Hi, here's the next machine for our own fleet. We run the meal transport in several hospitals, and people still push the trolleys through the basements by hand. I want a driverless trolley carrier: it gets under a loaded trolley by itself, takes it off the floor, drives it to the lift lobby and sets it down. We'd build about 30 a year, and our own technicians will look after them on site with ordinary tools. Aim for €40,000 each in parts and labour.

The trolleys stay as they are. They weigh up to 750 kg loaded and stand 1.5 m tall. The flat steel underframe is 230 mm above the floor and at least 1,200 mm long, with 500 mm clear between the wheels. Carried, their wheels should be at least 50 mm off the floor, and getting there may take 8 seconds. We'll proof test every machine at 125% load. It should do at least 0.9 m/s loaded and run 6 hours on a charge, driving about half of that time. It has to recharge between rounds without anyone plugging it in.

Keep it within 1,850 mm long, 700 wide and 1,950 high with everything on top, and under 350 kg for the van's tail lift. It must turn round without shunting, and no part of it may swing further than 1.7 m from the point it turns about. Floors are dry and indoors, with door sills up to 10 mm that it can take slowly and square on. Staff walk in the same corridors, so it has to meet ISO 3691-4. If it dies in a corridor, one technician must be able to set the load down and steer the machine out of the way without its main battery.

# The design

**What the trolley asks**

The payload is 750 × 9.81 = 7.4 kN, or 9.2 kN in the proof test. Robot and trolley together come to about 1,050 kg. Braking at 1.5 m/s² takes 1.6 kN at the floor. The way in is 230 mm high and 500 mm wide.

**Decisions**

1. **A low deck behind a narrow tower.** A flat robot wholly under the trolley would be shorter. But only 170 mm lie between floor pan and deck plate, the battery's smallest side is 184 mm, and the trolley would blind the sensors. So battery, drives and drive wheel stand in a tower, and a deck 404 mm wide reaches under the load. Lowered, the pads lie at 209 mm, which leaves 20 mm above. The skirts' screw heads leave 45 mm a side. The navigation lidar sits on an arch at about 1.7 m and looks over a lifted trolley.

2. **One wheel drives and steers.** Two differential wheels under the load would need motors in the low deck. Instead, one 200 × 60 mm polyurethane wheel under the tower turns ±95°. At 90° the robot turns about its rear rollers.
   - Traction: rolling at 2% and accelerating at 0.5 m/s² needs (206 + 525) N × 0.1 m = 73 N m. A 1 kW servo through 30:1 is rated 85 N m at the wheel, 200 peak.
   - Steering: twisting the loaded tyre on the spot takes an estimated 60 N m. A 400 W servo through 200:1 is held to 120 N m, 240 peak. At peak the tooth force is 240 / 0.085 / cos 20° = 3.0 kN, and the pinion's gearbox shaft is rated 3.2 kN. Its maker must confirm that at the teeth's middle, 24 mm from the flange.
   - A sealed four-point slewing ring carries the wheel's gearbox.

3. **Rollers that step over sills.** The rear runs on two rocking bogies with two 100 × 45 mm rollers each. A bogie rises only half the sill's height. With about a third of the robot's weight the rear carries 5.3 kN, or 1.3 kN a roller against a rating of 3.4.

4. **Keeping a narrow machine upright.** The bogies are only 270 mm apart, so two castors stand 464 mm apart under the tower. Rigid castors would unload the drive wheel on uneven floors. Springs alone give 2 × 25 N/mm × (232 mm)² = 2.7 kN m/rad, while a load 1 m up needs 7.4. Each castor therefore has a spring and a hydraulic strut with a normally shut valve. The valve opens only with the deck down or on a straight, level run. Stuck open, it would leave its side to a spring too soft for a full load, which could then tip in a turn. So a switch in each valve tells the safety controller that it is shut. Without both signals the robot lifts no load, and with one aboard it brakes in line instead of turning.

5. **Lifting inside 170 mm.** A scissor lift starts nearly flat: at 10° its screw would push 5.7 times the load. Four corner jacks need four synchronised screws. Instead, two cross tubes carry arms and levers, all 100 mm long and square to each other. One millimetre of nut is then about one of deck over the whole 80 mm. With 60 kg of deck the screw pushes 7.9 kN, which takes 7.9 kN × 5 mm / (2π × 0.9) = 7 N m. Through 15:1 the motor gives about 0.5 N m of its 1.27. The two tie rods to the front levers work in tension, so they can't buckle.

6. **Guides that forgive welding.** Two columns, 944 mm apart, locate the deck. Long close guides would jam on welded seats. Each column has one 12 mm polymer bush with 0.6 mm of play, in a housing that shifts ±1 mm before it is screwed down.

7. **Frame.** The rails are 9.53 mm S355, 125 mm deep. The payload bends each with up to 0.75 kN m: 750,000 / 24,800 mm³ = 30 MPa. At the notch for the lift's bridge 105 mm remain: 570,000 / 17,500 mm³ = 33 MPa. They have no windows, so they shut in the lift when the skirts rise. The tail stands on the rails, which keeps its scanner at one height. The slewing ring needs a flat seat, so its 15.88 mm plate is milled by itself and bolted on.

8. **People, power and charging.** Four safety scanners look forward, along both sides and to the rear. A safety controller reads them together with wheel speed and steering angle. The battery is 51.2 V × 50 Ah = 2.56 kWh. A coil behind the left flank charges without contacts. Its cover and bars are ABS, and the steel wing is cut back 25 mm round it.

9. **A robot without power.** Behind the door, a release unit with its own battery opens the brakes. A 540 mm tiller fits sockets in the wheel's gearbox. Resistors across the lift motor slow the sinking deck.

10. **Cables.** Each motor has one cable for phases, brake and encoder; the traction motor's safety encoder has a second. The traction motor turns with the wheel, so its leads are torsion types, clipped where their free loops begin. Lift and tail cables lie in a duct beside the right rail. Only the trolley sensor's lead goes to the moving deck. There are no hoses, as each strut is self-contained.

**Making 30 a year**

- No moulds or press tools, because the cost aim can't carry them at this number.
- Chassis, deck and levers: mostly laser-cut plate from a few stock thicknesses, welded. The rails' axle bores are reamed after welding.
- Tower frame: one 38.1 mm square tube, sawn and drilled.
- Most covers: 1.9 mm DC01, laser cut, then rolled or folded; all their sharp folds share one inside radius.
- Axles, guide housings and columns: turned. Screw housing and nut block: milled.
- Camera bracket, head, hood and gear guard: printed PETG.
- Bought: motors, gearboxes, screw, bearings, wheels, castors, scanners, battery and electrics.

**Assembly and service**

1. Weld and coat the frames; bolt on the drive plate.
2. Fit slewing ring, ring gear and steering drive, then the wheel's gearbox and traction motor.
3. Fit castors, the tower's scanners, lift actuator, cross tubes, tie rods and bogies.
4. Set the guides loosely in their shelves, lower the deck frame, close the tracks, fit the columns, and only then tighten the guides from above.
5. Fit tail, tower frame, arch, wings, electrics and battery.
6. Close the covers, lay on the deck plate, and test the stop circuit, the lift and the interlock of the castors' valves.

Once the trolley sensor's lead is freed, the deck plate comes off with the pads' four screws and opens the lift from above. The door opens onto drives and battery. Wings and skirts come off with the robot on its wheels; for wheels and castors it is jacked at four pads.

**Check against the brief**

- Payload and 125% test: the lift is rated 15 kN against 9.8 with the deck. Structure to be tested.
- Fit under the trolley: met, with 20 mm above and 45 a side; the pads end 1,145 mm from the trolley stops.
- Trolley wheels 50 mm clear: met, 80 − 20.6 = 59 mm.
- Lift within 8 s: met, 80 mm at 16 mm/s = 5 s.
- 0.9 m/s: met, 100 rpm on a 200 mm wheel = 1.05 m/s.
- 6 hours: about 160 W of electronics and 155 W of average driving use 1.9 kWh of 2.56. To be tested.
- Charging without a plug: provided on the robot, to be tested. The station's sending coil isn't in the model yet.
- Size: met, about 1,660 × 635 × 1,732 mm.
- Mass under 350 kg: about 300 kg by estimate, to be weighed.
- Turning without shunting, swing within 1.7 m: met, 1.49 m with the wheel at 90°.
- 10 mm sills: missed from a standstill, to be tested at 0.3 m/s. The loaded drive wheel needs 4.5 kN × 43.6 mm = 196 N m of its 200 peak, and the two leading rollers then ask about as much: 2 × 1.3 kN × 0.75 × 100 mm = 195 N m. Rolling at 2% adds 10 to 15 N m, so both exceed the peak. At 0.3 m/s the robot's 47 J help, but once stopped against a sill it can't go on: the traction drive needs more peak torque.
- ISO 3691-4: to be assessed and tested. With torque off, the motor's brake gives 4 N m × 30 / 0.1 m = 1.2 kN of the 1.6, so the scanners' fields must be sized for that longer stop.
- Rescue by one person: to be tested. The tiller needs about 60 N m / 0.55 m = 110 N, plus the drag of the steering motor through 200:1. That drag, and whether the empty deck sinks by its own weight, must be worked out first.
- Ordinary tools: to be tried on the first machine. Covers and electric panels come off with hex keys and the door's triangular key.
- €40,000: not costed; the bought parts must be priced before release. Cut plate, common stock and no tooling serve it.

Weak spots: stability depends on the castors' valves. Their switches catch one that sticks open, but not a strut that leaks. This stays open: each strut needs a pressure or travel sensor that the safety controller reads. With one castor at its rating, a full load may sit roughly 180 mm off centre at rest, or 130 in a turn at 0.05 g, so the robot lifts only a trolley found within 20 mm of the centre line. The guides' play lets the deck shift slightly. With its spring fully compressed, a swivelling castor passes its side scanner by under 2 mm. Both hang on welded plates, so this gap must be checked on every chassis.

design.py (build123d, millimetres) builds the pieces and their assembly, and ends with product, the parts list, where each made piece names the folder of its shop programs. Its other words: bodies: what moves as one, the first standing still; joins: how the copies of a body hold; joints: a tree, each at 0 in the pose drawn; stops: copies that meet at the end of a range; loops: pins that close a linkage; couples: gears, screws, belts and cables; rolls: how it runs on the floor; cables: drawn only; order: each copy with the way it comes from, and how far; show: about six seconds of the product at work; along: threaded on before the wire is fixed; carries: the load of its use; yearly: how many are made in a year; spec: the ratings, loads, sizes and flows of such a product; drives: what moves each axis; tools: tool points with their payload; unit: two parts of one bought reducer or screw. Part 1 of 6:

FILE: design.py
"""RoboCaddy III: a hospital trolley carrier with a tower, one steered drive wheel and a lifting deck.

x runs from the tower to the tail and is 0 at the tower's back; y is 0 on the centre line; the floor is z = 0.
"""
from functools import cache
from math import acos, asin, cos, degrees, pi, radians, sin, sqrt, tan

from build123d import *


# ---------------------------------------------------------------- stock and standards
T1, T2, T3, T5, T6, T8, T10, T13, T16 = 1.52, 1.9, 3.04, 4.76, 6.35, 7.94, 9.53, 12.7, 15.88
SHIM_T = 0.61
BEND_R = 2  # inside radius of the covers' bends
THICK_BEND_R = 4  # inside radius in 3 mm sheet
PITCH = {3: 0.5, 4: 0.7, 5: 0.8, 6: 1, 8: 1.25, 10: 1.5, 12: 1.75}
CLEAR = {3: 3.4, 4: 4.5, 5: 5.5, 6: 6.6, 8: 9, 10: 11, 12: 13}
CLINCH_HOLE = {4: 5.4, 5: 6.4}
RIVET_NUT = {5: (7, 11.5), 6: (9, 14)}  # thread: hole and length
KEY_HOLE = 11  # passes the head of an M5 screw and its key
PANEL_HOLE = 22.3  # IEC 60947-5-1 control devices
LEAD_IN = 0.5
UP, DOWN, FRONT, BACK, LEFT, RIGHT = (0, 0, 1), (0, 0, -1), (-1, 0, 0), (1, 0, 0), (0, -1, 0), (0, 1, 0)
SIDES = (-1, 1)

# ---------------------------------------------------------------- tower skin
NOSE_X, NOSE_R = -308, 700
SEAM_Y, FLANK_Y, BACK_X = 220, 313, -4
WING_TIP_X, FACET_ANGLE, FRONT_CORNER_R, REAR_CORNER_R = -276, 54, 40, 30
FACET_END_X = WING_TIP_X + (FLANK_Y - SEAM_Y) / tan(radians(FACET_ANGLE))
HEM_Z, TOP_Z, RIDGE_X, SLOPE, CAP_FALL = 24, 1182, -112, 30, 20
SCAN_SLOT_Z, SCAN_SLOT_H, SCAN_SLOT_Y = 139, 24, 256
LOW_SLOT_Z, LOW_SLOT_H, LOW_SLOT_Y = 36, 25, 270
DOOR_Z, BROW_Z, SEAM_GAP = 198, 1009, 1.5
WINDOW_Z, WINDOW_W, WINDOW_H = 892, 108, 88
LOCK_Z = 981
LIGHT_H, BROW_LIGHT_Z, BROW_LIGHT_Y = 15, 1021, 202
SIDE_LIGHT_X, SIDE_LIGHT_Z, SIDE_LIGHT_L = -133, 1052, 112
RED_Z, RED_H, RED_T, RED_EDGE_Y = 306, 226, 2, 281
RED_SCREWS = [(x, RED_Z + dz) for x in (-161, -61) for dz in (-98, 98)]
REAR_PANEL_Y, REAR_PANEL_Z, LATCH_Z = 280, 170, 1090
REAR_SLOT_Z, REAR_SLOT_L, REAR_SLOT_H = 1098, 300, 6
TYPE_PLATE_Z, TYPE_PLATE_W, TYPE_PLATE_H = 635, 130, 150
TYPE_PLATE_HOLES = [(u, v) for u in (-55, 55) for v in (-60, 60)]
HANGER_Z, DOOR_FOOT_W = 1040, 20
NOTCH_Y, NOTCH_Z, BLISTER_R, BLISTER_WALL, BLISTER_W, BLISTER_TOP, BLISTER_GAP = 54, 222, 107.5, 2.5, 164, 248, 6
BLISTER_HOLES = [(s * 72, z) for s in SIDES for z in (182, 236)]
COIL_X, COIL_W, COIL_H, COIL_T, COIL_MARGIN, COIL_EAR_T, COIL_BAR_T, COIL_SCREW_X, COIL_SCREW_Z = -101, 120, 130, 22, 25, 4, 6, 30, 74
RETURN_X, SKIRT_SCREW_X, SKIRT_SCREW_Z, SILL_SCREW_Z = -249, -258, (44, 80), 180
TONGUE_Y, DOOR_RIB_Z = 110, (290, 790)
CONSOLE_SCREW_Y, CONSOLE_SCREW_Z = 120, 1162

# Console: (distance down the slope, y)
PANEL_AT, PANEL_W, PANEL_H = (104, 0), 170, 142
PANEL_STUDS = [(u, v) for u in (-76, 76) for v in (-62, 62)]
BUTTON_Y, LEGEND_Y, BUTTON_DOWN = -166, -195, [17 + 33 * k for k in range(5)]  # four buttons, then a capped service socket
STATUS_AT, STATUS_STUDS, KEY_AT = (74, 160), [(0, -48), (0, 48)], (162, 160)
STOP_AT, ISOLATOR_AT = (-50, -143), (-46, 0)  # x, y on the flat top

# ---------------------------------------------------------------- arch and head
ARCH_X, ARCH_Y, ARCH_Z, ARCH_D, ARCH_WALL = -62, 247, 1517, 38.1, 2.5
ARCH_KNEE_Z, ARCH_LEAN, ARCH_R, ARCH_HOLE = 1375, 14, 57, 20
PEG_D, PEG_L = 12, 3  # keeps a clamp from turning on the arch
COLLAR_SCREW_X = 30
CLAMP_R, CLAMP_W, CLAMP_GAP, CAP_W = 31, 70, 0.5, 54
CLAMP_SCREWS = [(v, w) for v in (-24.5, 24.5) for w in (-19, 19)]
CHEEK_SCREWS = [(-21, 24), (-83, 3)]
CAMERA_FACE, CAMERA_TILT, CAMERA_W, CAMERA_H, CAMERA_L = (-160, -7), 36, 70, 66, 58
CAMERA_SCREWS = {4: 31, 6: 49}  # thread: distance behind the lens
CAMERA_SOCKET_Y, CAMERA_ELBOW_Z, CAMERA_ELBOW_L = 14, 19, 26
MAST_Y, SADDLE_H = 102, 34
BEACON_Z, BEACON_D, HEAD_Z, HEAD_H = 1559, 92, 1615, 60
HEAD_RECESS_X, HEAD_RECESS_Z, HEAD_RECESS_L, HEAD_RECESS_H, HEAD_RECESS_DEEP = -3, 31, 66, 24, 1.5
STEM_D, STEM_COLLAR_D, STEM_BORE, STEM_PCD, STEM_FLOOR, STEM_PIN_D, STEM_PIN_L = 34, 38, 18, 26, 9, 3, 14
SMA_D, SMA_PITCH, SMA_L, JACK_T, JACK_HOLES = 6.35, 25.4 / 36, 8, 2, [(0, -10), (0, 10)]  # SMA, 1/4-36
LIDAR_SEAT, LIDAR_W, LIDAR_SCREW_Y, LIDAR_SCREW_Z, ANTENNA_X = 34, 76, 20, 48, -120

# ---------------------------------------------------------------- deck
DECK_X, TAIL_SEAM_X, TAIL_X, TAIL_CUT, DECK_Z = 14, 1200, 1345, 62, 203
BEAM_Y, BEAM_H, TAIL_GAP = 200, 105, 3
DECK_END_X, TAIL_START_X, TAIL_NECK_Y = TAIL_SEAM_X - TAIL_GAP / 2, TAIL_SEAM_X + TAIL_GAP / 2, BEAM_Y - TAIL_GAP
DECK_Y, DECK_UNDER = BEAM_Y + T2, DECK_Z - T5
SKIRT_END_X, SKIRT_Z, TAIL_SKIRT_Z = 1261, 22, 31
DECK_SCREWS = [(x, z) for x in (130, 637, 1144) for z in (55, 174)]
PAD_X, PAD_L, PAD_W, PAD_SCREW_Y = (184, 1128), 112, 370, 118
TAIL_SCREWS = [(1215, -178), (1215, 0), (1215, 178), (1323, -120), (1323, 0), (1323, 120)]
TAIL_LIGHT_Z, TAIL_LIGHT_Y, TAIL_SLOT_Z, TAIL_SLOT_Y = 172, 180, 131, 166
CROSS_W, CROSS_H, TUBE_WALL, TUBE_R = 63.5, 38.1, 3, 5
CROSS_Z = DECK_UNDER - CROSS_H
STROKE = 80
APRON_H, TAIL_FRAME_Z = STROKE + 4, DECK_UNDER - T6
BRACKET_X, BRACKET_Y, BRACKET_TOP, BRACKET_TIP = DECK_X + 1, (104, 182), 312, 378

# ---------------------------------------------------------------- chassis
FLOOR_GAP, RAIL_Y, RAIL_TOP, RAIL_END_X, BULKHEAD_X, PAN_END_X = 25, 172, 150, 1290, 40, 940
RAIL_OUT, PAN_TOP = RAIL_Y + T10, FLOOR_GAP + T3
SHELF_END_X, RISER_X, RISER_SCREW_X, KEY_PORT_D = 1192, 1228, (1242, 1276), 36
OUTRIGGER_Z, PLATE_Z = 105, 252
PLATE_TOP = PLATE_Z + T16
BUFFER_H, BUFFER_Y = 20, 140
SHELF_TOP = CROSS_Z - BUFFER_H
SHELF_Z = SHELF_TOP - T13
DUCT_X, DUCT_Y, DUCT_L, DUCT_W = 160, 155, 770, 30
SCANNER_HOLES = [(u, v) for u in (-28, 28) for v in (-28, 28)]
FRONT_SCANNER_X, SIDE_SCANNER_AT, TAIL_SCANNER_X = -252.5, (-62, 254), 1277
TRAY_TOP, TRAY_SCREW_X, TRAY_SCREW_Y = OUTRIGGER_Z - T8, -226, (82, 102)
CASTOR_AT, CASTOR_TRAIL, CASTOR_D, CASTOR_W, CASTOR_H, CASTOR_PLATE, CASTOR_PLATE_T = (-176, 232), 20, 80, 40, 130, 86, 6
CASTOR_HOLES = [(u, v) for u in (-33, 33) for v in (-33, 33)]
STRUT_D, STRUT_H, VALVE_D, VALVE_H = 44, 40, 28, 32  # the valve's height includes its position switch
CASTOR_ROOM_R, HOOD_ROOM_R = 66.5, 50.5  # round a swivelling castor and a side scanner's hood
BAND_Z, BAND_INSIDE_X, BAND_SCREW_Y = LOW_SLOT_Z - T10, SIDE_SCANNER_AT[0] + HOOD_ROOM_R, 213
SKIRT_POST_AT, SKIRT_POST_L, SKIRT_SLOT_W = (-262, 196), SCAN_SLOT_Z - T2 - OUTRIGGER_Z - T10, 11
JACK_X, JACK_PAD_L, JACK_PAD_W, JACK_PAD_Y = (100, 605), 70, 42, 170
RAIL_FLANGE_W, PLATE_SCREW_X, PLATE_SCREW_Y, PLATE_FLOAT = 36, (-180, -124, -68), 198, 1
PLATE_HOLE_D, PLATE_CABLE_HOLES = 44, [(-212, -95), (-212, 95), (-42, -112)]

# ---------------------------------------------------------------- steered drive
STEER_X, WHEEL_R, WHEEL_W, WHEEL_PCD, STEER_RANGE = -96, 100, 60, 66, 95
SLEW_BORE, SLEW_D, SLEW_H, SLEW_INNER_PCD, SLEW_OUTER_PCD, SLEW_RECESS = 80, 165, 22, 100, 147, 2
SLEW_OPENING = 130
SLEW_TOP = PLATE_Z + SLEW_RECESS
SLEW_Z = SLEW_TOP - SLEW_H
MODULE, RING_TEETH, PINION_TEETH, BACKLASH = 2, 85, 17, 0.1
PINION_Y = MODULE * (RING_TEETH + PINION_TEETH) / 2
RING_HUB_H, RING_FACE, RING_SEAT = 18, 19, 7
RING_TOP = SLEW_TOP + RING_HUB_H + RING_FACE
PINION_FACE, PINION_L, PINION_HUB_D, PINION_OPENING, STEER_SHAFT, STEER_COLLAR = 20, 30, 28, 34, 16, 20
KEY_W, KEYWAY_DEEP = 5, 2.3  # DIN 6885 keyway for shafts of 14 and 16
PILOT_DEEP, END_WASHER_T = 3.5, 3
DOWEL_D, DOWEL_L, DOWEL_TIGHT, DOWEL_FREE, DOWEL_SLOT, STEER_DOWELS = 8, 50, 7.98, 8.03, 2, [(-41, 8.5), (41, 8.5)]
ENCODER_D, ENCODER_L, ENCODER_PILOT, ENCODER_PCD, ENCODER_SHAFT, MEASURING_Z, MEASURING_FACE, MEASURING_HUB = 36, 44, 20, 29, 10, 273, 10, 6
CLAMP_KEY_D, CLAMP_KEY_Y, CLAMP_KEY_Z = 6.5, 11, 261  # the way of a key from the tower's back to the traction motor's clamp hub
LIMIT_R, LIMIT_ANGLE = 72, 127
GUARD_R, GUARD_WALL, GUARD_H, GUARD_SCREW_R, GUARD_TURN, GUARD_EAR, LIP_GAP = 89, 2.4, 25, 98, 45, 5, 41
SPACER_H = 25.4
STEER_PLATE_Z = PLATE_TOP + SPACER_H
STEER_BOLTS = [(u, v) for u in (-41, 41) for v in (-8, 25)]  # about the pinion
LAY_Y, SPUR_RATIO, BEVEL_RATIO, STEER_RATIO = 56, 4, 7.5, 40
TILLER_D, TILLER_L, TILLER_Z, TILLER_DEEP, TILLER_AT = 12, 540, 224, 32, (-264, 188)  # it hangs in the door's ribs
SMALL_SERVO = dict(flange=60, pilot=50, pcd=70, screw=5, shaft=14, key=(5, 2), reach=30, length=135, outlets=((22, (0, 40, -121), RIGHT),))
LARGE_SERVO = dict(flange=80, pilot=70, pcd=90, screw=6, shaft=19, key=(6, 2.5), reach=35, length=185, outlets=((22, (0, 0, -197), DOWN), (12, (0, 24, -195), DOWN)))
GEARBOX_L, GEARBOX_SHOULDER, GEARBOX_REACH, FLANGE_T, GEARBOX_PCD = 88, 4, 32, 8, 86

# ---------------------------------------------------------------- bogies
BOGIE_X, BOGIE_Y, BOGIE_Z, BOGIE_ARM, BOGIE_INSIDE, BOGIE_HUB_L = 1180, 135, 60, 72, 47, 73
ROLLER_R, ROLLER_W, BEARING_W, AXLE_HOLE = 50, 45, 14, 20.03
BOGIE_LUG_Y = BOGIE_Y - BOGIE_HUB_L / 2 - 0.5
AXLE_D, AXLE_PLAY, BUSH_D, BUSH_L, STUB_PCD, STUB_FLANGE = 25, 0.05, 28, 20, 42, 5

# ---------------------------------------------------------------- lift
SHAFT_X, SHAFT_Z, ARM, TUBE_D, TUBE_BORE = (300, 900), 160, 100, 44.45, 25.4
TUBE_END = RAIL_Y - 0.5
SWING = degrees(asin(STROKE / 2 / ARM))
ARM_RUN = ARM * cos(radians(SWING))
ARM_Y, FLANGE_BUSH_T, FLANGE_BUSH_L, NUT_BLOCK_Y, END_PLAY = 100, 1, 12, 60, 0.3
SHOULDER_D, SHOULDER_PILOT = 16, 20  # ISO 7379
LEVER_Y = NUT_BLOCK_Y + END_PLAY + FLANGE_BUSH_T
ROD_Y = LEVER_Y + T13 + END_PLAY + FLANGE_BUSH_T
PIN_X, PIN_Z = [x - STROKE / 2 for x in SHAFT_X], SHAFT_Z - ARM_RUN
FOLLOWER_D, FOLLOWER_Z = 40, SHAFT_Z - STROKE / 2
TRACK_X, TRACK_Y, TRACK_L, TRACK_SLOT, KEEPER_SCREW = [x + 96 for x in SHAFT_X], 115.5, 92, 56, 37
TRACK_R, EYE_D, THRUST_D, NUT_D, COLUMN_BORE = 8, 18, 47, 40, 12.7
TRACK_TOP, KEEPER_TOP = FOLLOWER_Z + FOLLOWER_D / 2 + 0.02, FOLLOWER_Z - FOLLOWER_D / 2 - 0.6
TRUNNION_X, HOUSING_W, HOUSING_FRONT, HOUSING_BACK, CAP_SCREW = 755, 72, -70, 40, 27
TRUNNION_D, TRUNNION_PCD, TRUNNION_FLANGE, LUG_Y = 16, 32, 48, HOUSING_W / 2 + FLANGE_BUSH_T + END_PLAY
BRIDGE_Z, BRIDGE_L, BRIDGE_TONGUE, BRIDGE_SCREW_X = 130, 150, 30, (-60, -32, 32, 60)
COUPLING_KEY_X, COUPLING_KEY_Z = 13, (-22, -50)
NUT_BLOCK_L, NUT_PCD, LEAD, LIFT_RATIO = 40, 51, 5, 15
SEAT_PITCH = PAD_X[1] - TRACK_X[1]  # each column's seat lies between two cross tubes
FRONT_TUBE_X, GUIDE_X = PAD_X[0] - SEAT_PITCH, [x - SEAT_PITCH / 2 for x in PAD_X]
GUIDE_PCD, GUIDE_D, GUIDE_L, GUIDE_FLANGE, SEAT_W = 54, 38, 55, 8, 34
GUIDE_BUSH_L, GUIDE_PLAY = 12, 0.6  # one short bush and this play bear the lean of welded seats and shelves
GUIDE_FLOAT, GUIDE_PROUD = 1, 1.5  # each guide is centred on its column with a foil at half stroke; it stands out under the shelf
GUIDE_Z, GUIDE_SPIGOT = SHELF_Z - GUIDE_PROUD, T13 + GUIDE_PROUD
GUIDE_BUSH_Z, GUIDE_RELIEF_D = GUIDE_L - GUIDE_BUSH_L - LEAD_IN, 26.5
SEAT_Z, COLUMN_Z = DECK_UNDER - T16, GUIDE_Z - STROKE
UP_SWITCH_AT, DOWN_SWITCH_AT, DOWN_SWITCH_GAP = (GUIDE_X[0], 52), (PAD_X[0], 60), 3

# ---------------------------------------------------------------- tower frame and electrics
POST = 38.1
POST_Y, FRONT_POST_X, REAR_POST_X = SEAM_Y - POST / 2, -225, BACK_X - POST / 2
INSIDE_Y, FRAME_X, FRAME_FRONT = SEAM_Y - POST, (FRONT_POST_X + REAR_POST_X) / 2, FRONT_POST_X - POST / 2
FOOT_TOP, MID_Z = PLATE_TOP + T10, 560
FOOT_BOLT_X, FOOT_BOLT_Y = (-225, -165, -95, -30), 158
WING_SCREW_Z, REAR_SCREW_Z, DRIVE_PANEL_SCREW_Z = (330, 650, 940), (370, 610, 860), (325, 494)
RAIL_SCREW_X, BROW_SCREW_Y, HOOD_SCREW_Y = 12, 130, 40
TOP_RAIL_Z, MID_RAIL_Z = BROW_Z - POST / 2, MID_Z - POST / 2
ARCH_FOOT_Z, ARCH_FOOT_PCD, ARCH_LOBE_ANGLES, ARCH_LOBE_W, ARCH_FLOAT, WIDE_WASHER_T = BROW_Z + T13, 72, (-90, 60, 120), 30, 2, 4
BATTERY_L, BATTERY_W, BATTERY_H, BATTERY_Z = 184, 330, 250, MID_Z + T3
POST_CAP_D, POST_CAP_H, CONNECTOR_AT, CONNECTOR_W, CONNECTOR_L, CONNECTOR_T, CONNECTOR_SEAT, POLE_Y = 34, 26, (108, 729), 50, 54, 26, 18, 12
CONNECTOR_HOLES = [(0, 24), (0, 44)]
FOAM_T, FOAM_SQUEEZED, FOAM_Y, BATTERY_STOP_W = 4, 2.8, 110, 140
CONTROL_X, CONTROL_Z, CONTROL_H, CONTROL_BEND_R = -160, 850, 220, 6
CONTROL_Y = INSIDE_Y - T1
CONTROL_HOLE_D, CONTROL_HOLES = 30, [(140, 1000), (-31, 962)]
# Devices: width, height, depth, sockets in a row, and their middles (y, z) on the panel
DRIVE, DRIVES_AT = (80, 140, 36, 4), [(-86, 410), (0, 410), (86, 410)]
CONTACTOR, CONTACTORS_AT = (48, 56, 50, 2), [(-129, 440), (-43, 440)]
RELEASE, RELEASE_AT = (44, 110, 24, 1), (156, 420)
SHUNT, SHUNT_AT = (52, 110, 26, 2), (-161, 420)
COMPUTER, COMPUTER_AT = (220, 72, 60, 8), (0, 1016)
ROUTER, ROUTER_AT = (90, 70, 32, 4), (-95, 915)
SPEAKER, SPEAKER_AT = (56, 50, 28, 1), (-140, 1020)
EAR = 8
DIN_Z, DIN_L, DIN_SCREW_Y = 905, 324, (-152, 152)
BOARD_AT, BOARD_W, BOARD_H, STANDOFF_L, STANDOFF_D = (110, 915), 100, 70, 12, 4.2
BOARD_T, BOARD_R, BOARD_HOLE_D = 1.6, 2, 3.2
BOARD_HOLES = [(u, v) for u in (-45, 45) for v in (-30, 30)]
BOARD_PLUGS = {"supply": (-28, 28), "data": (-2, 28), "spot": (26, 28), "beacon": (42, 0), **{name: (20 * k - 30, -28) for k, name in enumerate(("right", "brow", "tail", "left"))}}
LAMP_LEAD_AT, ANTENNA_LEAD_Z, ANTENNA_LEAD_D, BEACON_LEAD_Z, BEACON_SLOT_W = (0, -24), 24, 11, 35, 6
LOAD_SENSOR_AT, LOAD_SENSOR_SCREWS, LOAD_SENSOR_SOCKET = (130, 272), (-26, 26), (10, 10)
ENCODER_PORTS, VALVE_PORTS = ((-16, 0), (16, 0)), ((-40, 16), (40, 16))  # in the safety controller's face
# Clips hold each cable that moves, at the start of its loop.
CLIP_T, CLIP_EAR, TRACTION_CABLE, SERVO_CABLE, TAIL_CABLE, ENCODER_CABLE, SENSOR_CABLE = 2, 9, 13, 9, 5, 6, 3
ENCODER_CLIP_AT, BULKHEAD_CLIP_AT, BRACKET_CLIP_AT = (20, 400), (-20, 110), (LOAD_SENSOR_AT[0] + LOAD_SENSOR_SOCKET[0], 222)  # (y, z)
TRACTION_CLIP_AT, LIFT_CLIP_AT = (80, 346), (476, 122)  # (y, z) on the drive panel; (x, z) on the right rail
SHELF_CLIP_X, TAIL_CLIP_X, SCANNER_LEAD_Y, LIGHT_LEAD_Y = 1110, 1306, 80, 68


# ================================================================ helpers
ON_BASE = (Align.CENTER, Align.CENTER, Align.MIN)


def at(x, y, z, up=UP, along=None):
    """A place whose own z points along up, and whose own x along along."""
    return Location(Plane((x, y, z), x_dir=along or (RIGHT if abs(up[0]) > 0 and up[1] == 0 else BACK), z_dir=up))


def outward(side):
    return (0, side, 0)


def upright(side, inner, thickness, x=0, z=0):
    """Stands a plate drawn in (x, z) on that side of the robot, its inner face at inner."""
    return at(x, side * (inner + thickness / 2) + thickness / 2, z, LEFT)


def clip_ear(d):
    """From a cable to the screw of its clip."""
    return d / 2 + CLIP_EAR


def circle_of(pcd, count, start=0):
    return [(pcd / 2 * cos(radians(start + 360 * k / count)), pcd / 2 * sin(radians(start + 360 * k / count))) for k in range(count)]


def both(points):
    """An outline that is symmetric about its x axis, from the half with positive y."""
    return [(x, -y) for x, y in points] + points[::-1]


def outline(points, radius=0):
    """A polygon with rounded corners."""
    with BuildSketch() as sketch:
        area = sum(a[0] * b[1] - a[1] * b[0] for a, b in zip(points, points[1:] + points[:1]))
        Polygon(*(points if area > 0 else points[::-1]), align=None)
        if radius:
            fillet(sketch.vertices(), radius)
    return sketch.sketch


def block(x0, x1, y0, y1, z0, z1, mode=Mode.ADD):
    with Locations(((x0 + x1) / 2, (y0 + y1) / 2, (z0 + z1) / 2)):
        Box(abs(x1 - x0), abs(y1 - y0), abs(z1 - z0), mode=mode)


def stepped(start, *steps, place=Location(), mode=Mode.ADD):
    """Revolves steps of (diameter, length) or (diameter, length, end diameter) about the z axis of place."""
    points, z = [(0, start)], start
    for d, length, *end in steps:
        points += [(d / 2, z), ((end[0] if end else d) / 2, z + length)]
        z += length
    points = [p for p, q in zip(points + [(0, z)], [None] + points) if p != q]
    add(revolve(place * (Plane.XZ * outline(points)), Axis(place), mode=Mode.PRIVATE), mode=mode)


def bore(start, *steps, place=Location()):
    stepped(start, *steps, place=place, mode=Mode.SUBTRACT)


def through(d, points):
    """Holes along z through the whole piece."""
    with Locations(*points):
        Hole(d / 2)


def blind(d, depth, places):
    """Flat holes that enter at places, against their z."""
    with Locations(*places):
        Cylinder(d / 2, depth, align=(Align.CENTER, Align.CENTER, Align.MAX), mode=Mode.SUBTRACT)


def tapped(d, depth, places):
    """Blind threads, with the tap drill's run-out and point."""
    core, run_out = round(d - PITCH[d], 1), 3 * PITCH[d]
    for place in places:
        bore(-depth - run_out - 0.3 * core, (0, 0.3 * core, core), (core, run_out), (d, depth), place=place)


def sunk(d, points, top, way=UP):
    """Countersunk holes for ISO 10642 screws."""
    with Locations(*[at(x, y, top, way) for x, y in points]):
        CounterSinkHole(CLEAR[d] / 2, 1.12 * d, counter_sink_angle=90)


def rims(part, *pairs):
    """The circular edges about z with these (diameter, height)."""
    circles = [e for e in part.edges().filter_by(GeomType.CIRCLE) if abs(e.arc_center.X) + abs(e.arc_center.Y) < 1e-4]
    return [e for e in circles if any(abs(2 * e.radius - d) + abs(e.arc_center.Z - z) < 1e-3 for d, z in pairs)]


def folded(path, way, trim, thickness):
    """Bent sheet: the line path drawn out along way, trimmed by a solid, and thickened (a negative thickness: outward)."""
    faces = [piece for face in Shell.extrude(Wire(path.edges()), way).faces() for common in [face & trim] if common for piece in common.faces()]
    choices = sorted((Solid.thicken(Shell(faces), t) for t in (thickness, -thickness)), key=lambda solid: solid.volume)
    return choices[thickness < 0]


def lever_outline(circles):
    """The outline round a row of circles (x, y, radius), given counter-clockwise."""
    with BuildSketch() as sketch:
        corners = []
        for (x0, y0, r0), (x1, y1, r1) in zip(circles, circles[1:] + circles[:1]):
            run = Vector(x1 - x0, y1 - y0)
            normal = run.normalized().rotate(Axis.Z, -degrees(acos((r0 - r1) / run.length)))
            corners += [Vector(x0, y0) + normal * r0, Vector(x1, y1) + normal * r1]
        Polygon(*corners, align=None)
        for x, y, r in circles:
            with Locations((x, y)):
                Circle(r)
    return sketch.sketch


def gear_outline(teeth):
    """Involute teeth of 20 degrees, one of them on +x."""
    pitch = MODULE * teeth / 2
    base, tip, root = pitch * cos(radians(20)), pitch + MODULE, pitch - 1.25 * MODULE
    involute = lambda r: tan(acos(base / r)) - acos(base / r)
    half = lambda r: (pi * MODULE / 2 - BACKLASH) / (2 * pitch) + involute(pitch) - involute(max(r, base))
    polar = lambda r, a: Vector(r * cos(a), r * sin(a))
    radii = [max(base, root) + (tip - max(base, root)) * k / 4 for k in range(5)]
    edges = []
    for k in range(teeth):
        a, b = 2 * pi * k / teeth, 2 * pi * (k + 1) / teeth
        edges += [Edge.make_spline([polar(r, a + s * half(r)) for r in radii]) for s in SIDES]
        edges += [Edge.make_line(polar(root, a + s * half(base)), polar(base, a + s * half(base))) for s in SIDES if root < base]
        edges += [Edge.make_three_point_arc(polar(tip, a - half(tip)), polar(tip, a), polar(tip, a + half(tip))),
                  Edge.make_three_point_arc(polar(root, a + half(root)), polar(root, (a + b) / 2), polar(root, b - half(root)))]
    return Face(Wire(edges))


def ring(inside, outside, height):
    with BuildPart() as part:
        stepped(0, (outside, height))
        bore(0, (inside, height))
    return part.part


def square_tube(width, height):
    with BuildSketch() as sketch:
        RectangleRounded(width, height, TUBE_R)
        RectangleRounded(width - 2 * TUBE_WALL, height - 2 * TUBE_WALL, TUBE_R - TUBE_WALL, mode=Mode.SUBTRACT)
    return sketch.sketch


# ================================================================ tower covers
SLOPE_NORMAL = Vector(UP).rotate(Axis.Y, -SLOPE)
CAP_NORMAL = Vector(UP).rotate(Axis.X, -CAP_FALL)
CAP_SLOPE_NORMAL = CAP_NORMAL.rotate(Axis.Y, -SLOPE)
RIDGE = Vector(RIDGE_X, SEAM_Y, TOP_Z)
FACET_WAY = Vector(BACK).rotate(Axis.Z, FACET_ANGLE)
COLLAR_AT = Vector(ARCH_X, ARCH_Y, TOP_Z - (ARCH_Y - SEAM_Y) * tan(radians(CAP_FALL)))


def nose_x(y, inset=0):
    return NOSE_X + NOSE_R - sqrt((NOSE_R - inset) ** 2 - y * y)


def on_facet(y):
    return (WING_TIP_X + (y - SEAM_Y) / tan(radians(FACET_ANGLE)), y)


def on_console(down, y):
    return at(RIDGE_X - down * cos(radians(SLOPE)), y, TOP_Z - down * sin(radians(SLOPE)), tuple(SLOPE_NORMAL), LEFT)


def on_cap(side):
    return at(COLLAR_AT.X, side * COLLAR_AT.Y, COLLAR_AT.Z, (0, side * CAP_NORMAL.Y, CAP_NORMAL.Z))


def side_light(side, y):
    return at(SIDE_LIGHT_X, side * y, SIDE_LIGHT_Z, outward(side), (cos(radians(SLOPE)), 0, sin(radians(SLOPE))))


def nose_band(outer, inner, half_width):
    """A strip between two arcs behind the nose, with radial ends."""
    angle = degrees(asin(half_width / NOSE_R))
    with BuildSketch() as sketch:
        with BuildLine():
            a, b = (CenterArc((NOSE_X + NOSE_R, 0), NOSE_R - inset, 180 - angle, 2 * angle) for inset in (outer, inner))
            Line(a @ 0, b @ 0)
            Line(a @ 1, b @ 1)
        make_face()
    return sketch.sketch


def nose_line(half_width, returns=False):
    with BuildLine() as line:
        arc = ThreePointArc((nose_x(half_width), -half_width), (NOSE_X, 0), (nose_x(half_width), half_width))
        if returns:
            Line(arc @ 0, (RETURN_X, -half_width))
            Line(arc @ 1, (RETURN_X, half_width))
            fillet(line.vertices().sort_by(Axis.X)[:2], BEND_R + T2)
    return line.line


def right_wing():
    """Facet, flank and back of one side of the tower, with a return flange against each post."""
    with BuildLine() as plan:
        FilletPolyline((FRONT_POST_X + 15, SEAM_Y), (WING_TIP_X, SEAM_Y), (FACET_END_X, FLANK_Y), (BACK_X, FLANK_Y), (BACK_X, SEAM_Y),
                       (REAR_POST_X - 15, SEAM_Y), radius=[BEND_R + T2, FRONT_CORNER_R, REAR_CORNER_R, BEND_R + T2])
    facet = Plane((WING_TIP_X, SEAM_Y, 0), x_dir=FACET_WAY, z_dir=FACET_WAY.rotate(Axis.Z, -90))
    run = lambda y: (y - SEAM_Y) / FACET_WAY.Y
    with BuildPart() as trim:
        block(NOSE_X, 10, SEAM_Y - 10, FLANK_Y + 10, HEM_Z, TOP_Z + 10)
        for normal in (CAP_NORMAL, CAP_SLOPE_NORMAL):
            split(bisect_by=Plane(RIDGE - normal * T2, z_dir=normal), keep=Keep.BOTTOM)
        with BuildSketch(facet):  # the scanners look through these slots
            with Locations((run(SCAN_SLOT_Y) - 50, SCAN_SLOT_Z + SCAN_SLOT_H / 2)):
                SlotOverall(100, SCAN_SLOT_H)
            with Locations((run(LOW_SLOT_Y) + 60, LOW_SLOT_Z + LOW_SLOT_H / 2)):
                SlotOverall(120, LOW_SLOT_H)
        extrude(amount=40, both=True, mode=Mode.SUBTRACT)
        block(FACET_END_X, 10, FLANK_Y - 10, FLANK_Y + 10, LOW_SLOT_Z, LOW_SLOT_Z + LOW_SLOT_H, Mode.SUBTRACT)
        block(SIDE_SCANNER_AT[0] - 30, 10, 0, FLANK_Y + 10, LOW_SLOT_Z, LOW_SLOT_Z + LOW_SLOT_H, Mode.SUBTRACT)
        block(SIDE_SCANNER_AT[0] - 30, SIDE_SCANNER_AT[0] + 24, FLANK_Y - 5, FLANK_Y + 10, LOW_SLOT_Z, 100, Mode.SUBTRACT)
        with BuildSketch(Plane.XZ.offset(-FLANK_Y - 1)):  # under the red cover, no steel comes near the charging coil
            with Locations((COIL_X, RED_Z)):
                RectangleRounded(COIL_W + 2 * COIL_MARGIN, COIL_H + 2 * COIL_MARGIN, 16)
        extrude(amount=14, mode=Mode.SUBTRACT)
        block(-45, 10, 0, SEAM_Y + 20, 0, 120, Mode.SUBTRACT)  # passes the outrigger
        for z0, z1 in ((0, FOOT_TOP + 20), (TOP_RAIL_Z - 20, TOP_Z)):  # the flanges are wide only beside the posts
            block(RETURN_X, REAR_POST_X, 0, SEAM_Y + 5, z0, z1, Mode.SUBTRACT)
        block(REAR_POST_X - 1, 10, 0, SEAM_Y + 5, TOP_Z - 5, TOP_Z, Mode.SUBTRACT)  # the flanges end below the cap
        block(NOSE_X, RETURN_X + 1, 0, SEAM_Y + 0.5, TOP_Z + (WING_TIP_X - RIDGE_X) * tan(radians(SLOPE)) - 1, TOP_Z, Mode.SUBTRACT)
    with BuildPart() as wing:
        add(folded(plan.line, (0, 0, TOP_Z + 20), trim.part, T2))
        with BuildSketch(Plane(side_light(1, FLANK_Y))):
            SlotOverall(SIDE_LIGHT_L + 0.3, LIGHT_H + 0.3)
        extrude(amount=-T2, mode=Mode.SUBTRACT)
        blind(CLINCH_HOLE[4], T2, [at(x, FLANK_Y, z, RIGHT) for x, z in RED_SCREWS])
        blind(CLINCH_HOLE[5], T2, [at(x, SEAM_Y, z, LEFT) for x, z in WING_NUTS])
    return wing.part


def right_cap():
    """Two facets that close a wing, folded along the line where they meet."""
    crease = CAP_NORMAL.cross(CAP_SLOPE_NORMAL).normalized()
    start = RIDGE - crease * 150
    with BuildLine() as section:
        FilletPolyline(start + crease.cross(CAP_NORMAL) * -250, start, start + crease.cross(CAP_SLOPE_NORMAL) * 300, radius=BEND_R + T2)
    with BuildPart() as trim:
        with BuildSketch() as plan:
            add(outline([(WING_TIP_X, SEAM_Y), (BACK_X, SEAM_Y), (BACK_X, FLANK_Y), (FACET_END_X, FLANK_Y)]))
            for (x, y), radius in (((WING_TIP_X, SEAM_Y), 2), ((FACET_END_X, FLANK_Y), FRONT_CORNER_R), ((BACK_X, FLANK_Y), REAR_CORNER_R)):
                fillet(plan.vertices().sort_by_distance((x, y, 0))[0], radius)
        extrude(amount=TOP_Z + 10)
    with BuildPart() as cap:
        add(folded(section.line, crease * 400, trim.part.moved(Location((0, 0.7, 0))) & trim.part, T2))
        blind(ARCH_D + 6, T2, [on_cap(1)])
        with Locations(on_cap(1)):  # open under the collar, so that the wing comes off with the arch in place
            Box(ARCH_D + 6, ARCH_D, 4 * T2, align=(Align.CENTER, Align.MAX, Align.CENTER), mode=Mode.SUBTRACT)
        blind(CLINCH_HOLE[4], T2, [on_cap(1) * Pos(s * COLLAR_SCREW_X, 0) for s in SIDES])
    return cap.part


WING_NUTS = [(x, z) for x in (FRONT_POST_X, REAR_POST_X) for z in WING_SCREW_Z] + [(SKIRT_SCREW_X, z) for z in (*SKIRT_SCREW_Z, SILL_SCREW_Z)]


@cache
def make_right_wing():
    return right_wing()


@cache
def make_left_wing():
    with BuildPart() as wing:
        add(mirror(right_wing(), Plane.XZ, mode=Mode.PRIVATE))
    return wing.part


@cache
def make_right_wing_cap():
    return right_cap()


@cache
def make_left_wing_cap():
    with BuildPart() as cap:
        add(mirror(right_cap(), Plane.XZ, mode=Mode.PRIVATE))
    return cap.part


@cache
def make_red_cover():
    """Plastic, so that the charging field passes. Drawn about its middle height: turned over, it fits the other side."""
    with BuildLine(Plane.XY.offset(-RED_H)) as plan:
        FilletPolyline(on_facet(RED_EDGE_Y), (FACET_END_X, FLANK_Y), (BACK_X, FLANK_Y), (BACK_X, RED_EDGE_Y - 0.5), radius=[FRONT_CORNER_R, REAR_CORNER_R])
    with BuildPart() as trim:
        Box(1000, 1000, RED_H)
    with BuildPart() as cover:
        add(folded(plan.line, (0, 0, 2 * RED_H), trim.part, -RED_T))
        blind(CLEAR[4], RED_T, [at(x, FLANK_Y, z - RED_Z, LEFT) for x, z in RED_SCREWS])
    return cover.part


COIL_EARS = [(s * COIL_SCREW_X, COIL_SCREW_Z) for s in SIDES]
COIL_BAR_HOLES = COIL_EARS + [(x - COIL_X, z - RED_Z) for x, z in RED_SCREWS if z > RED_Z]


@cache
def make_coil_bar():  # carries the charging coil across its metal-free margin; turned over, it fits below
    front, (rear, top), low = min(COIL_BAR_HOLES)[0] - 11, (v + 11 for v in max(COIL_BAR_HOLES)), COIL_H / 2 + 1
    with BuildPart() as bar:
        extrude(outline([(front, low), (rear, low), (rear, top), (front, top)], 5), COIL_BAR_T)
        through(5, COIL_BAR_HOLES)
    return bar.part


@cache
def make_skirt():
    with BuildPart() as trim:
        block(NOSE_X - 10, 0, -FLANK_Y, FLANK_Y, HEM_Z, SCAN_SLOT_Z)
        block(NOSE_X - 10, 0, -40, 40, SCAN_SLOT_Z - 24, SCAN_SLOT_Z, Mode.SUBTRACT)  # shows the scanner's display
        with BuildSketch(Plane.XZ):  # its returns slide over two screw heads on each wing, so that it pulls off forward
            with Locations(*[(RETURN_X, z) for z in SKIRT_SCREW_Z]):
                SlotCenterToCenter(2 * (RETURN_X - SKIRT_SCREW_X), SKIRT_SLOT_W)
        extrude(amount=FLANK_Y, both=True, mode=Mode.SUBTRACT)
    with BuildPart() as skirt:
        add(folded(nose_line(SEAM_Y, returns=True), (0, 0, TOP_Z), trim.part, T2))
    return skirt.part


@cache
def make_skirt_shelf():
    """The floor of the front scanner's slot; its screw holds the skirt, and is reached through the doorway. Turned over, it fits the other side."""
    edge = SEAM_Y - 6
    with BuildPart() as shelf:
        with BuildSketch():
            with BuildLine():
                arc = ThreePointArc(*[(nose_x(y, T2), y) for y in (42, 130, edge)])
                Polyline(arc @ 1, (-230, edge), (-230, 42), arc @ 0)
            make_face()
        extrude(amount=T2)
        through(CLEAR[6], [SKIRT_POST_AT])
    return shelf.part


@cache
def make_wing_shelf():
    """A bumper bar behind the band under a side scanner's slot, from the wing's tip round to a lug on the chassis. Turned over, it fits the other side."""
    flank, back, tip_y, end_y, band_end_y = FLANK_Y - T2, BACK_X - T2, SEAM_Y + 10, BAND_SCREW_Y - 9, SEAM_Y + 19
    tip, corner = [(u + T2 / FACET_WAY.Y, v) for u, v in (on_facet(tip_y), on_facet(flank))]
    (castor_x, castor_y), (hood_x, hood_y) = CASTOR_AT, SIDE_SCANNER_AT
    with BuildPart() as shelf:
        with BuildSketch() as plan:
            add(outline([tip, corner, (back, flank), (back, band_end_y), (BACK_X, band_end_y), (BACK_X, end_y), (BAND_INSIDE_X, end_y), (BAND_INSIDE_X, hood_y),
                         (hood_x, hood_y), (hood_x, flank - 18), (castor_x, flank - 18), (castor_x, tip_y)]))
            for point, radius in ((corner, FRONT_CORNER_R), ((back, flank), REAR_CORNER_R)):
                fillet(plan.vertices().sort_by_distance((*point, 0))[0], radius - T2)
            for centre, radius in ((CASTOR_AT, CASTOR_ROOM_R), (SIDE_SCANNER_AT, HOOD_ROOM_R)):
                with Locations(centre):
                    Circle(radius, mode=Mode.SUBTRACT)
        extrude(amount=T10)
        blind(CLEAR[5], BACK_X - BAND_INSIDE_X, [at(BACK_X, BAND_SCREW_Y, T10 / 2, BACK)])
    return shelf.part


@cache
def make_sill():
    with BuildPart() as trim:
        block(NOSE_X - 10, 0, -FLANK_Y, FLANK_Y, SCAN_SLOT_Z + SCAN_SLOT_H, DOOR_Z - SEAM_GAP)
    with BuildPart() as sill:
        add(folded(nose_line(SEAM_Y, returns=True), (0, 0, TOP_Z), trim.part, T2))
        blind(CLEAR[5], T2, [at(SKIRT_SCREW_X, s * SEAM_Y, SILL_SCREW_Z, outward(s)) for s in SIDES])
    return sill.part


@cache
def make_door():
    with BuildPart() as trim:
        block(NOSE_X - 10, 0, -FLANK_Y, FLANK_Y, DOOR_Z, BROW_Z - SEAM_GAP)
        for s in SIDES:  # two feet stand on the sill, and bring the lock in line with its post
            block(NOSE_X - 10, 0, s * TONGUE_Y - DOOR_FOOT_W / 2, s * TONGUE_Y + DOOR_FOOT_W / 2, DOOR_Z - SEAM_GAP, DOOR_Z)
        with BuildSketch(Plane.YZ) as window:
            with Locations((0, WINDOW_Z)):
                Rectangle(WINDOW_W, WINDOW_H)
            fillet(window.vertices().group_by(Axis.Y)[0], 16)
            fillet(window.vertices().group_by(Axis.Y)[-1], 4)
        extrude(amount=NOSE_X - 10, mode=Mode.SUBTRACT)
    with BuildPart() as door:
        add(folded(nose_line(SEAM_Y - 1), (0, 0, TOP_Z), trim.part, T2))
        blind(CLEAR[6], 2 * T2, [at(NOSE_X, 0, LOCK_Z, FRONT)])
    return door.part


@cache
def make_door_rib():  # its feet lean on the front posts when the door is knocked
    with BuildPart() as rib:
        with BuildSketch():
            add(nose_band(T2, 20, SEAM_Y - 4))
            for s in SIDES:
                add(outline([(x, s * y) for x, y in ((-272, POST_Y - 28), (FRAME_FRONT - 0.3, POST_Y - 28), (FRAME_FRONT - 0.3, POST_Y + 7), (-272, POST_Y + 7))], 2))
        extrude(amount=T3)
        through(TILLER_D + 4, [TILLER_AT])
    return rib.part


@cache
def make_door_tongue():  # hooks behind the sill
    with BuildPart() as tongue:
        extrude(outline(both([(-8, 10), (0, 15), (30, 15)]), 2), T2)
    return tongue.part


@cache
def make_brow():
    with BuildPart() as trim:
        block(NOSE_X - 10, 0, -FLANK_Y, FLANK_Y, BROW_Z, TOP_Z)
        split(bisect_by=Plane(RIDGE - SLOPE_NORMAL * (T2 - 0.4), z_dir=SLOPE_NORMAL), keep=Keep.BOTTOM)
        block(NOSE_X - 10, 0, -BROW_LIGHT_Y - 0.2, BROW_LIGHT_Y + 0.2, BROW_LIGHT_Z - 0.1, BROW_LIGHT_Z + LIGHT_H + 0.1, Mode.SUBTRACT)
    with BuildPart() as brow:
        add(folded(nose_line(SEAM_Y - 1), (0, 0, TOP_Z), trim.part, T2))
    return brow.part


@cache
def make_brow_rib():
    half = SEAM_Y - 6
    with BuildPart() as rib:
        with BuildSketch():
            with BuildLine():
                arc = ThreePointArc((nose_x(half, T2), -half), (NOSE_X + T2, 0), (nose_x(half, T2), half))
                Polyline(arc @ 1, (FRONT_POST_X + 15, half), (FRONT_POST_X + 15, -half), arc @ 0)
            make_face()
            with Locations((-268, 0)):
                SlotOverall(180, 34, rotation=90, mode=Mode.SUBTRACT)
        extrude(amount=T6)
        through(5, [(FRONT_POST_X, s * BROW_SCREW_Y) for s in SIDES])
    return rib.part


@cache
def make_console():
    half, foot = SEAM_Y - 0.3, RIDGE_X - 240
    with BuildLine(Plane.XZ.offset(-FLANK_Y)) as section:
        FilletPolyline((foot, TOP_Z - (RIDGE_X - foot) * tan(radians(SLOPE))), (RIDGE_X, TOP_Z), (BACK_X, TOP_Z), (BACK_X, CONSOLE_SCREW_Z - 12), radius=BEND_R + T2)
    with BuildPart() as trim:
        with BuildSketch():
            with BuildLine():
                arc = ThreePointArc((nose_x(half), -half), (NOSE_X, 0), (nose_x(half), half))
                Polyline(arc @ 1, (10, half), (10, -half), arc @ 0)
            make_face()
        extrude(amount=TOP_Z + 10)
        for s in SIDES:  # the rear flange hangs between the posts, with a relief at each end
            block(BACK_X - BEND_R - T2 - 0.5, 20, s * (INSIDE_Y - 2), s * FLANK_Y, 0, TOP_Z + 10, Mode.SUBTRACT)
    with BuildPart() as console:
        add(folded(section.line, (0, -2 * FLANK_Y, 0), trim.part, T2))
        with BuildSketch(Plane(on_console(*PANEL_AT))):
            RectangleRounded(141, 113, 2)
        with BuildSketch(Plane(on_console(*STATUS_AT))):
            RectangleRounded(31, 81, 2)
        extrude(amount=-T2, mode=Mode.SUBTRACT)
        blind(CLEAR[4], T2, CONSOLE_STUDS)
        blind(PANEL_HOLE, T2, [*BUTTONS, on_console(*KEY_AT), at(*STOP_AT, TOP_Z), at(*ISOLATOR_AT, TOP_Z)])
        blind(CLINCH_HOLE[5], T2, [at(BACK_X, s * CONSOLE_SCREW_Y, CONSOLE_SCREW_Z, BACK) for s in SIDES])
    return console.part


BUTTONS = [on_console(down, BUTTON_Y) for down in BUTTON_DOWN]
CONSOLE_STUDS = [on_console(*PANEL_AT) * Pos(*p) for p in PANEL_STUDS] + [on_console(*STATUS_AT) * Pos(*p) for p in STATUS_STUDS]

REAR_SCREWS = [(s * POST_Y, z) for s in SIDES for z in REAR_SCREW_Z] + [(s * CONSOLE_SCREW_Y, CONSOLE_SCREW_Z) for s in SIDES]


@cache
def make_rear_panel():
    """Drawn in (y, z)."""
    shoulder = TOP_Z - (REAR_PANEL_Y - SEAM_Y) * tan(radians(CAP_FALL))
    half = [(SEAM_Y, TOP_Z), (REAR_PANEL_Y, shoulder), (REAR_PANEL_Y, REAR_PANEL_Z), (NOTCH_Y, REAR_PANEL_Z), (NOTCH_Y, NOTCH_Z)]  # the steered gearbox swings through the notch, under its blister
    with BuildPart() as panel:
        extrude(outline(half + [(-y, z) for y, z in half[::-1]], 4), T1)
        through(CLEAR[5], REAR_SCREWS)
        through(CLEAR[6], [(s * POST_Y, LATCH_Z) for s in SIDES])
        through(9, [(s * POST_Y, HANGER_Z) for s in SIDES])  # undone, it hangs on two screw heads
        through(CLEAR[4], [(u, TYPE_PLATE_Z + v) for u, v in TYPE_PLATE_HOLES] + BLISTER_HOLES)
        with BuildSketch():
            with Locations((0, REAR_SLOT_Z)):
                SlotOverall(REAR_SLOT_L, REAR_SLOT_H)
        extrude(amount=T1, mode=Mode.SUBTRACT)
    return panel.part


@cache
def make_gearbox_blister():  # shuts the rear panel's notch to below the deck's top; its roof slopes, so that no finger lies on it
    face, outer, fall = BACK_X + T1, BLISTER_R + BLISTER_WALL, BLISTER_R + STEER_X - BACK_X
    with BuildPart() as blister:
        with BuildSketch(Plane.YZ.offset(face)):
            with Locations((0, REAR_PANEL_Z)):
                RectangleRounded(BLISTER_W, BLISTER_TOP - REAR_PANEL_Z, 2, align=(Align.CENTER, Align.MIN))
        extrude(amount=BLISTER_WALL)
        stepped(REAR_PANEL_Z, (2 * outer, NOTCH_Z + 1 - REAR_PANEL_Z), (2 * outer, fall + BLISTER_WALL, 2 * (BLISTER_R - fall)), place=Pos(STEER_X, 0))
        bore(REAR_PANEL_Z, (2 * BLISTER_R, NOTCH_Z - REAR_PANEL_Z), (2 * BLISTER_R, fall, 2 * (BLISTER_R - fall)), place=Pos(STEER_X, 0))
        split(bisect_by=Plane.YZ.offset(face))
        blind(CLEAR[4], BLISTER_WALL, [at(face + BLISTER_WALL, y, z, BACK) for y, z in BLISTER_HOLES])
    return blister.part


@cache
def make_type_plate():
    with BuildPart() as plate:
        with BuildSketch():
            RectangleRounded(TYPE_PLATE_W, TYPE_PLATE_H, 4)
        extrude(amount=T1)
        through(CLEAR[4], TYPE_PLATE_HOLES)
    return plate.part


@cache
def make_brow_diffuser():
    with BuildPart() as lens:
        extrude(nose_band(-3, 8, BROW_LIGHT_Y), LIGHT_H, dir=UP)
    return lens.part


@cache
def make_side_diffuser():
    with BuildPart() as lens:
        with BuildSketch():
            SlotOverall(SIDE_LIGHT_L + 8, LIGHT_H + 10)
        extrude(amount=-2)
        with BuildSketch():
            SlotOverall(SIDE_LIGHT_L, LIGHT_H)
        extrude(amount=T2 + 2.1)
        chamfer(lens.edges().group_by(Axis.Z)[-1], 1)
    return lens.part


@cache
def make_lamp_hood():
    """A black box behind the door's window. z points forward from the frame, y up."""
    tab = TOP_RAIL_Z - WINDOW_Z
    with BuildPart() as hood:
        with BuildSketch():
            RectangleRounded(WINDOW_W + 14, WINDOW_H + 14, 8)
        extrude(amount=58)
        with BuildSketch(Plane.XY.offset(4)):
            RectangleRounded(WINDOW_W + 8, WINDOW_H + 8, 5)
        extrude(amount=54, mode=Mode.SUBTRACT)
        with BuildSketch():
            with Locations((0, tab - 20)):
                RectangleRounded(104, 62, 6)
        extrude(amount=4)
        through(CLEAR[8], [(0, 0)])
        through(10, [LAMP_LEAD_AT])
        through(22, [(0, LOCK_Z - WINDOW_Z)])
        through(CLEAR[5], [(s * HOOD_SCREW_Y, tab) for s in SIDES])
    return hood.part


# ================================================================ arch and head
def arch_points():
    shoulder = ARCH_Y - (ARCH_Z - ARCH_KNEE_Z) * tan(radians(ARCH_LEAN))
    leg = [(ARCH_Y, ARCH_FOOT_Z + 2), (ARCH_Y, ARCH_KNEE_Z), (shoulder, ARCH_Z)]
    return [(0, -y, z) for y, z in leg] + [(0, y, z) for y, z in leg[::-1]]


ARCH_HOLES = [at(-ARCH_D / 2, 0, ARCH_Z, FRONT, UP), at(0, MAST_Y, ARCH_Z + ARCH_D / 2)]  # they pass the head's leads with their plugs
PEG_HOLES = [place * at(0, 0, -ARCH_D, DOWN) for place in ARCH_HOLES]  # opposite, under the clamp caps


@cache
def make_arch():
    with BuildPart() as arch:
        with BuildLine():
            FilletPolyline(*arch_points(), radius=ARCH_R)
        with BuildSketch(Plane(arch_points()[0])):
            Circle(ARCH_D / 2)
            Circle(ARCH_D / 2 - ARCH_WALL, mode=Mode.SUBTRACT)
        sweep()
        blind(ARCH_HOLE, 10, ARCH_HOLES)
        blind(PEG_D + 0.5, 8, PEG_HOLES)
    return arch.part


@cache
def make_arch_collar():
    """Open toward the flank, it slides round its leg and covers the slot in the cap."""
    with BuildPart() as collar:
        with BuildSketch():
            RectangleRounded(2 * COLLAR_SCREW_X + 18, 55, 12)
            with Locations((0, ARCH_D / 2)):
                SlotCenterToCenter(ARCH_D, ARCH_D + 5.2, rotation=90, mode=Mode.SUBTRACT)
        extrude(amount=T2)
        through(CLEAR[4], [(s * COLLAR_SCREW_X, 0) for s in SIDES])
    return collar.part


# The camera's own z runs from its lens backward. Bracket and caps are drawn in (x, z) about the top bar.
CAMERA_IN_BRACKET = at(*CAMERA_FACE, 0, (cos(radians(CAMERA_TILT)), sin(radians(CAMERA_TILT)), 0), UP)
PIVOTS = {d: tuple((CAMERA_IN_BRACKET * Pos(0, 0, back)).position)[:2] for d, back in CAMERA_SCREWS.items()}
BRACKET_INSERTS = [at(-CLAMP_GAP, v, w, BACK) for v, w in CLAMP_SCREWS]
CHEEK_INSERTS = [at(u, v, s * CLAMP_W / 2, (0, 0, s)) for s in SIDES for u, v in CHEEK_SCREWS]


def bracket_outline(bar_d):
    with BuildSketch() as side:
        add(outline([(-CLAMP_GAP, CLAMP_R), (-52, 44), (-144, 48), (-144, 3), (-86, -8), (-42, -14), (-22, -CLAMP_R), (-CLAMP_GAP, -CLAMP_R)]))
        fillet(side.vertices().filter_by(lambda v: v.X < -10), 9)
        Circle(bar_d / 2, mode=Mode.SUBTRACT)
    return side.sketch


@cache
def make_camera_bracket():
    with BuildPart() as bracket:
        extrude(bracket_outline(ARCH_D), CLAMP_W / 2, both=True)
        with Locations(CAMERA_IN_BRACKET * Pos(0, 0, -20)):
            Box(2 * CAMERA_W, 2 * CAMERA_H, CAMERA_L + 22, align=ON_BASE, mode=Mode.SUBTRACT)
        split(bisect_by=Plane.YZ.offset(-119))
        with BuildSketch(Plane.YZ.rotated((0, 0, -4))):  # cable tunnel
            RegularPolygon(13, 4)
        extrude(amount=-95, mode=Mode.SUBTRACT)
        block(-130, -89, -20, 34, -CLAMP_W, CLAMP_W, Mode.SUBTRACT)
        block(-130, -56, -20, 40, -12, 12, Mode.SUBTRACT)  # room for the angled plug
        blind(5, 9, BRACKET_INSERTS + CHEEK_INSERTS)
    return bracket.part


@cache
def make_camera_cheek():
    with BuildPart() as cheek:
        extrude(bracket_outline(ARCH_D + 1), T3)
        through(CLEAR[4], CHEEK_SCREWS)
        for d, point in PIVOTS.items():
            through(CLEAR[d], [point])
    return cheek.part


@cache
def make_clamp_cap():
    with BuildPart() as cap:
        stepped(-CAP_W / 2, (2 * CLAMP_R, CAP_W))
        bore(-CAP_W / 2, (ARCH_D, CAP_W))
        split(bisect_by=Plane.YZ.offset(CLAMP_GAP))
        stepped(ARCH_D / 2 - PEG_L, (PEG_D, 2 * PEG_L), place=at(0, 0, 0, BACK))
        for v, w in CLAMP_SCREWS:
            bore(0, (CLEAR[4], 8), place=at(0, v, w, BACK))
            block(8, CLAMP_R, v * 0.84, 2 * v, w - 4.2, w + 4.2, Mode.SUBTRACT)
    return cap.part


# Each end of the mast's stem has four screws, and two spring pins that fix the lidar's heading
STEM_SCREWS, STEM_PINS = circle_of(STEM_PCD, 4, 45), circle_of(STEM_PCD, 2)


def stem_holes():
    through(STEM_BORE, [(0, 0)])
    through(CLEAR[4], STEM_SCREWS)
    through(STEM_PIN_D, STEM_PINS)


@cache
def make_mast_saddle():
    with BuildPart() as saddle:
        with BuildSketch(Plane.XZ) as side:
            with Locations((0, CLAMP_GAP)):
                Rectangle(2 * CLAMP_R, SADDLE_H - CLAMP_GAP, align=(Align.CENTER, Align.MIN))
            fillet(side.vertices().group_by(Axis.Y)[-1], 13)
            Circle(ARCH_D / 2, mode=Mode.SUBTRACT)
        extrude(amount=CLAMP_W / 2, both=True)
        bore(0, (STEM_PCD + 9, SADDLE_H - STEM_FLOOR))
        stem_holes()
        blind(5, 9, [at(v, w, CLAMP_GAP, DOWN) for v, w in CLAMP_SCREWS])
    return saddle.part


STEM_COLLAR, STEM_L = BEACON_Z - ARCH_Z - SADDLE_H, HEAD_Z - ARCH_Z - SADDLE_H
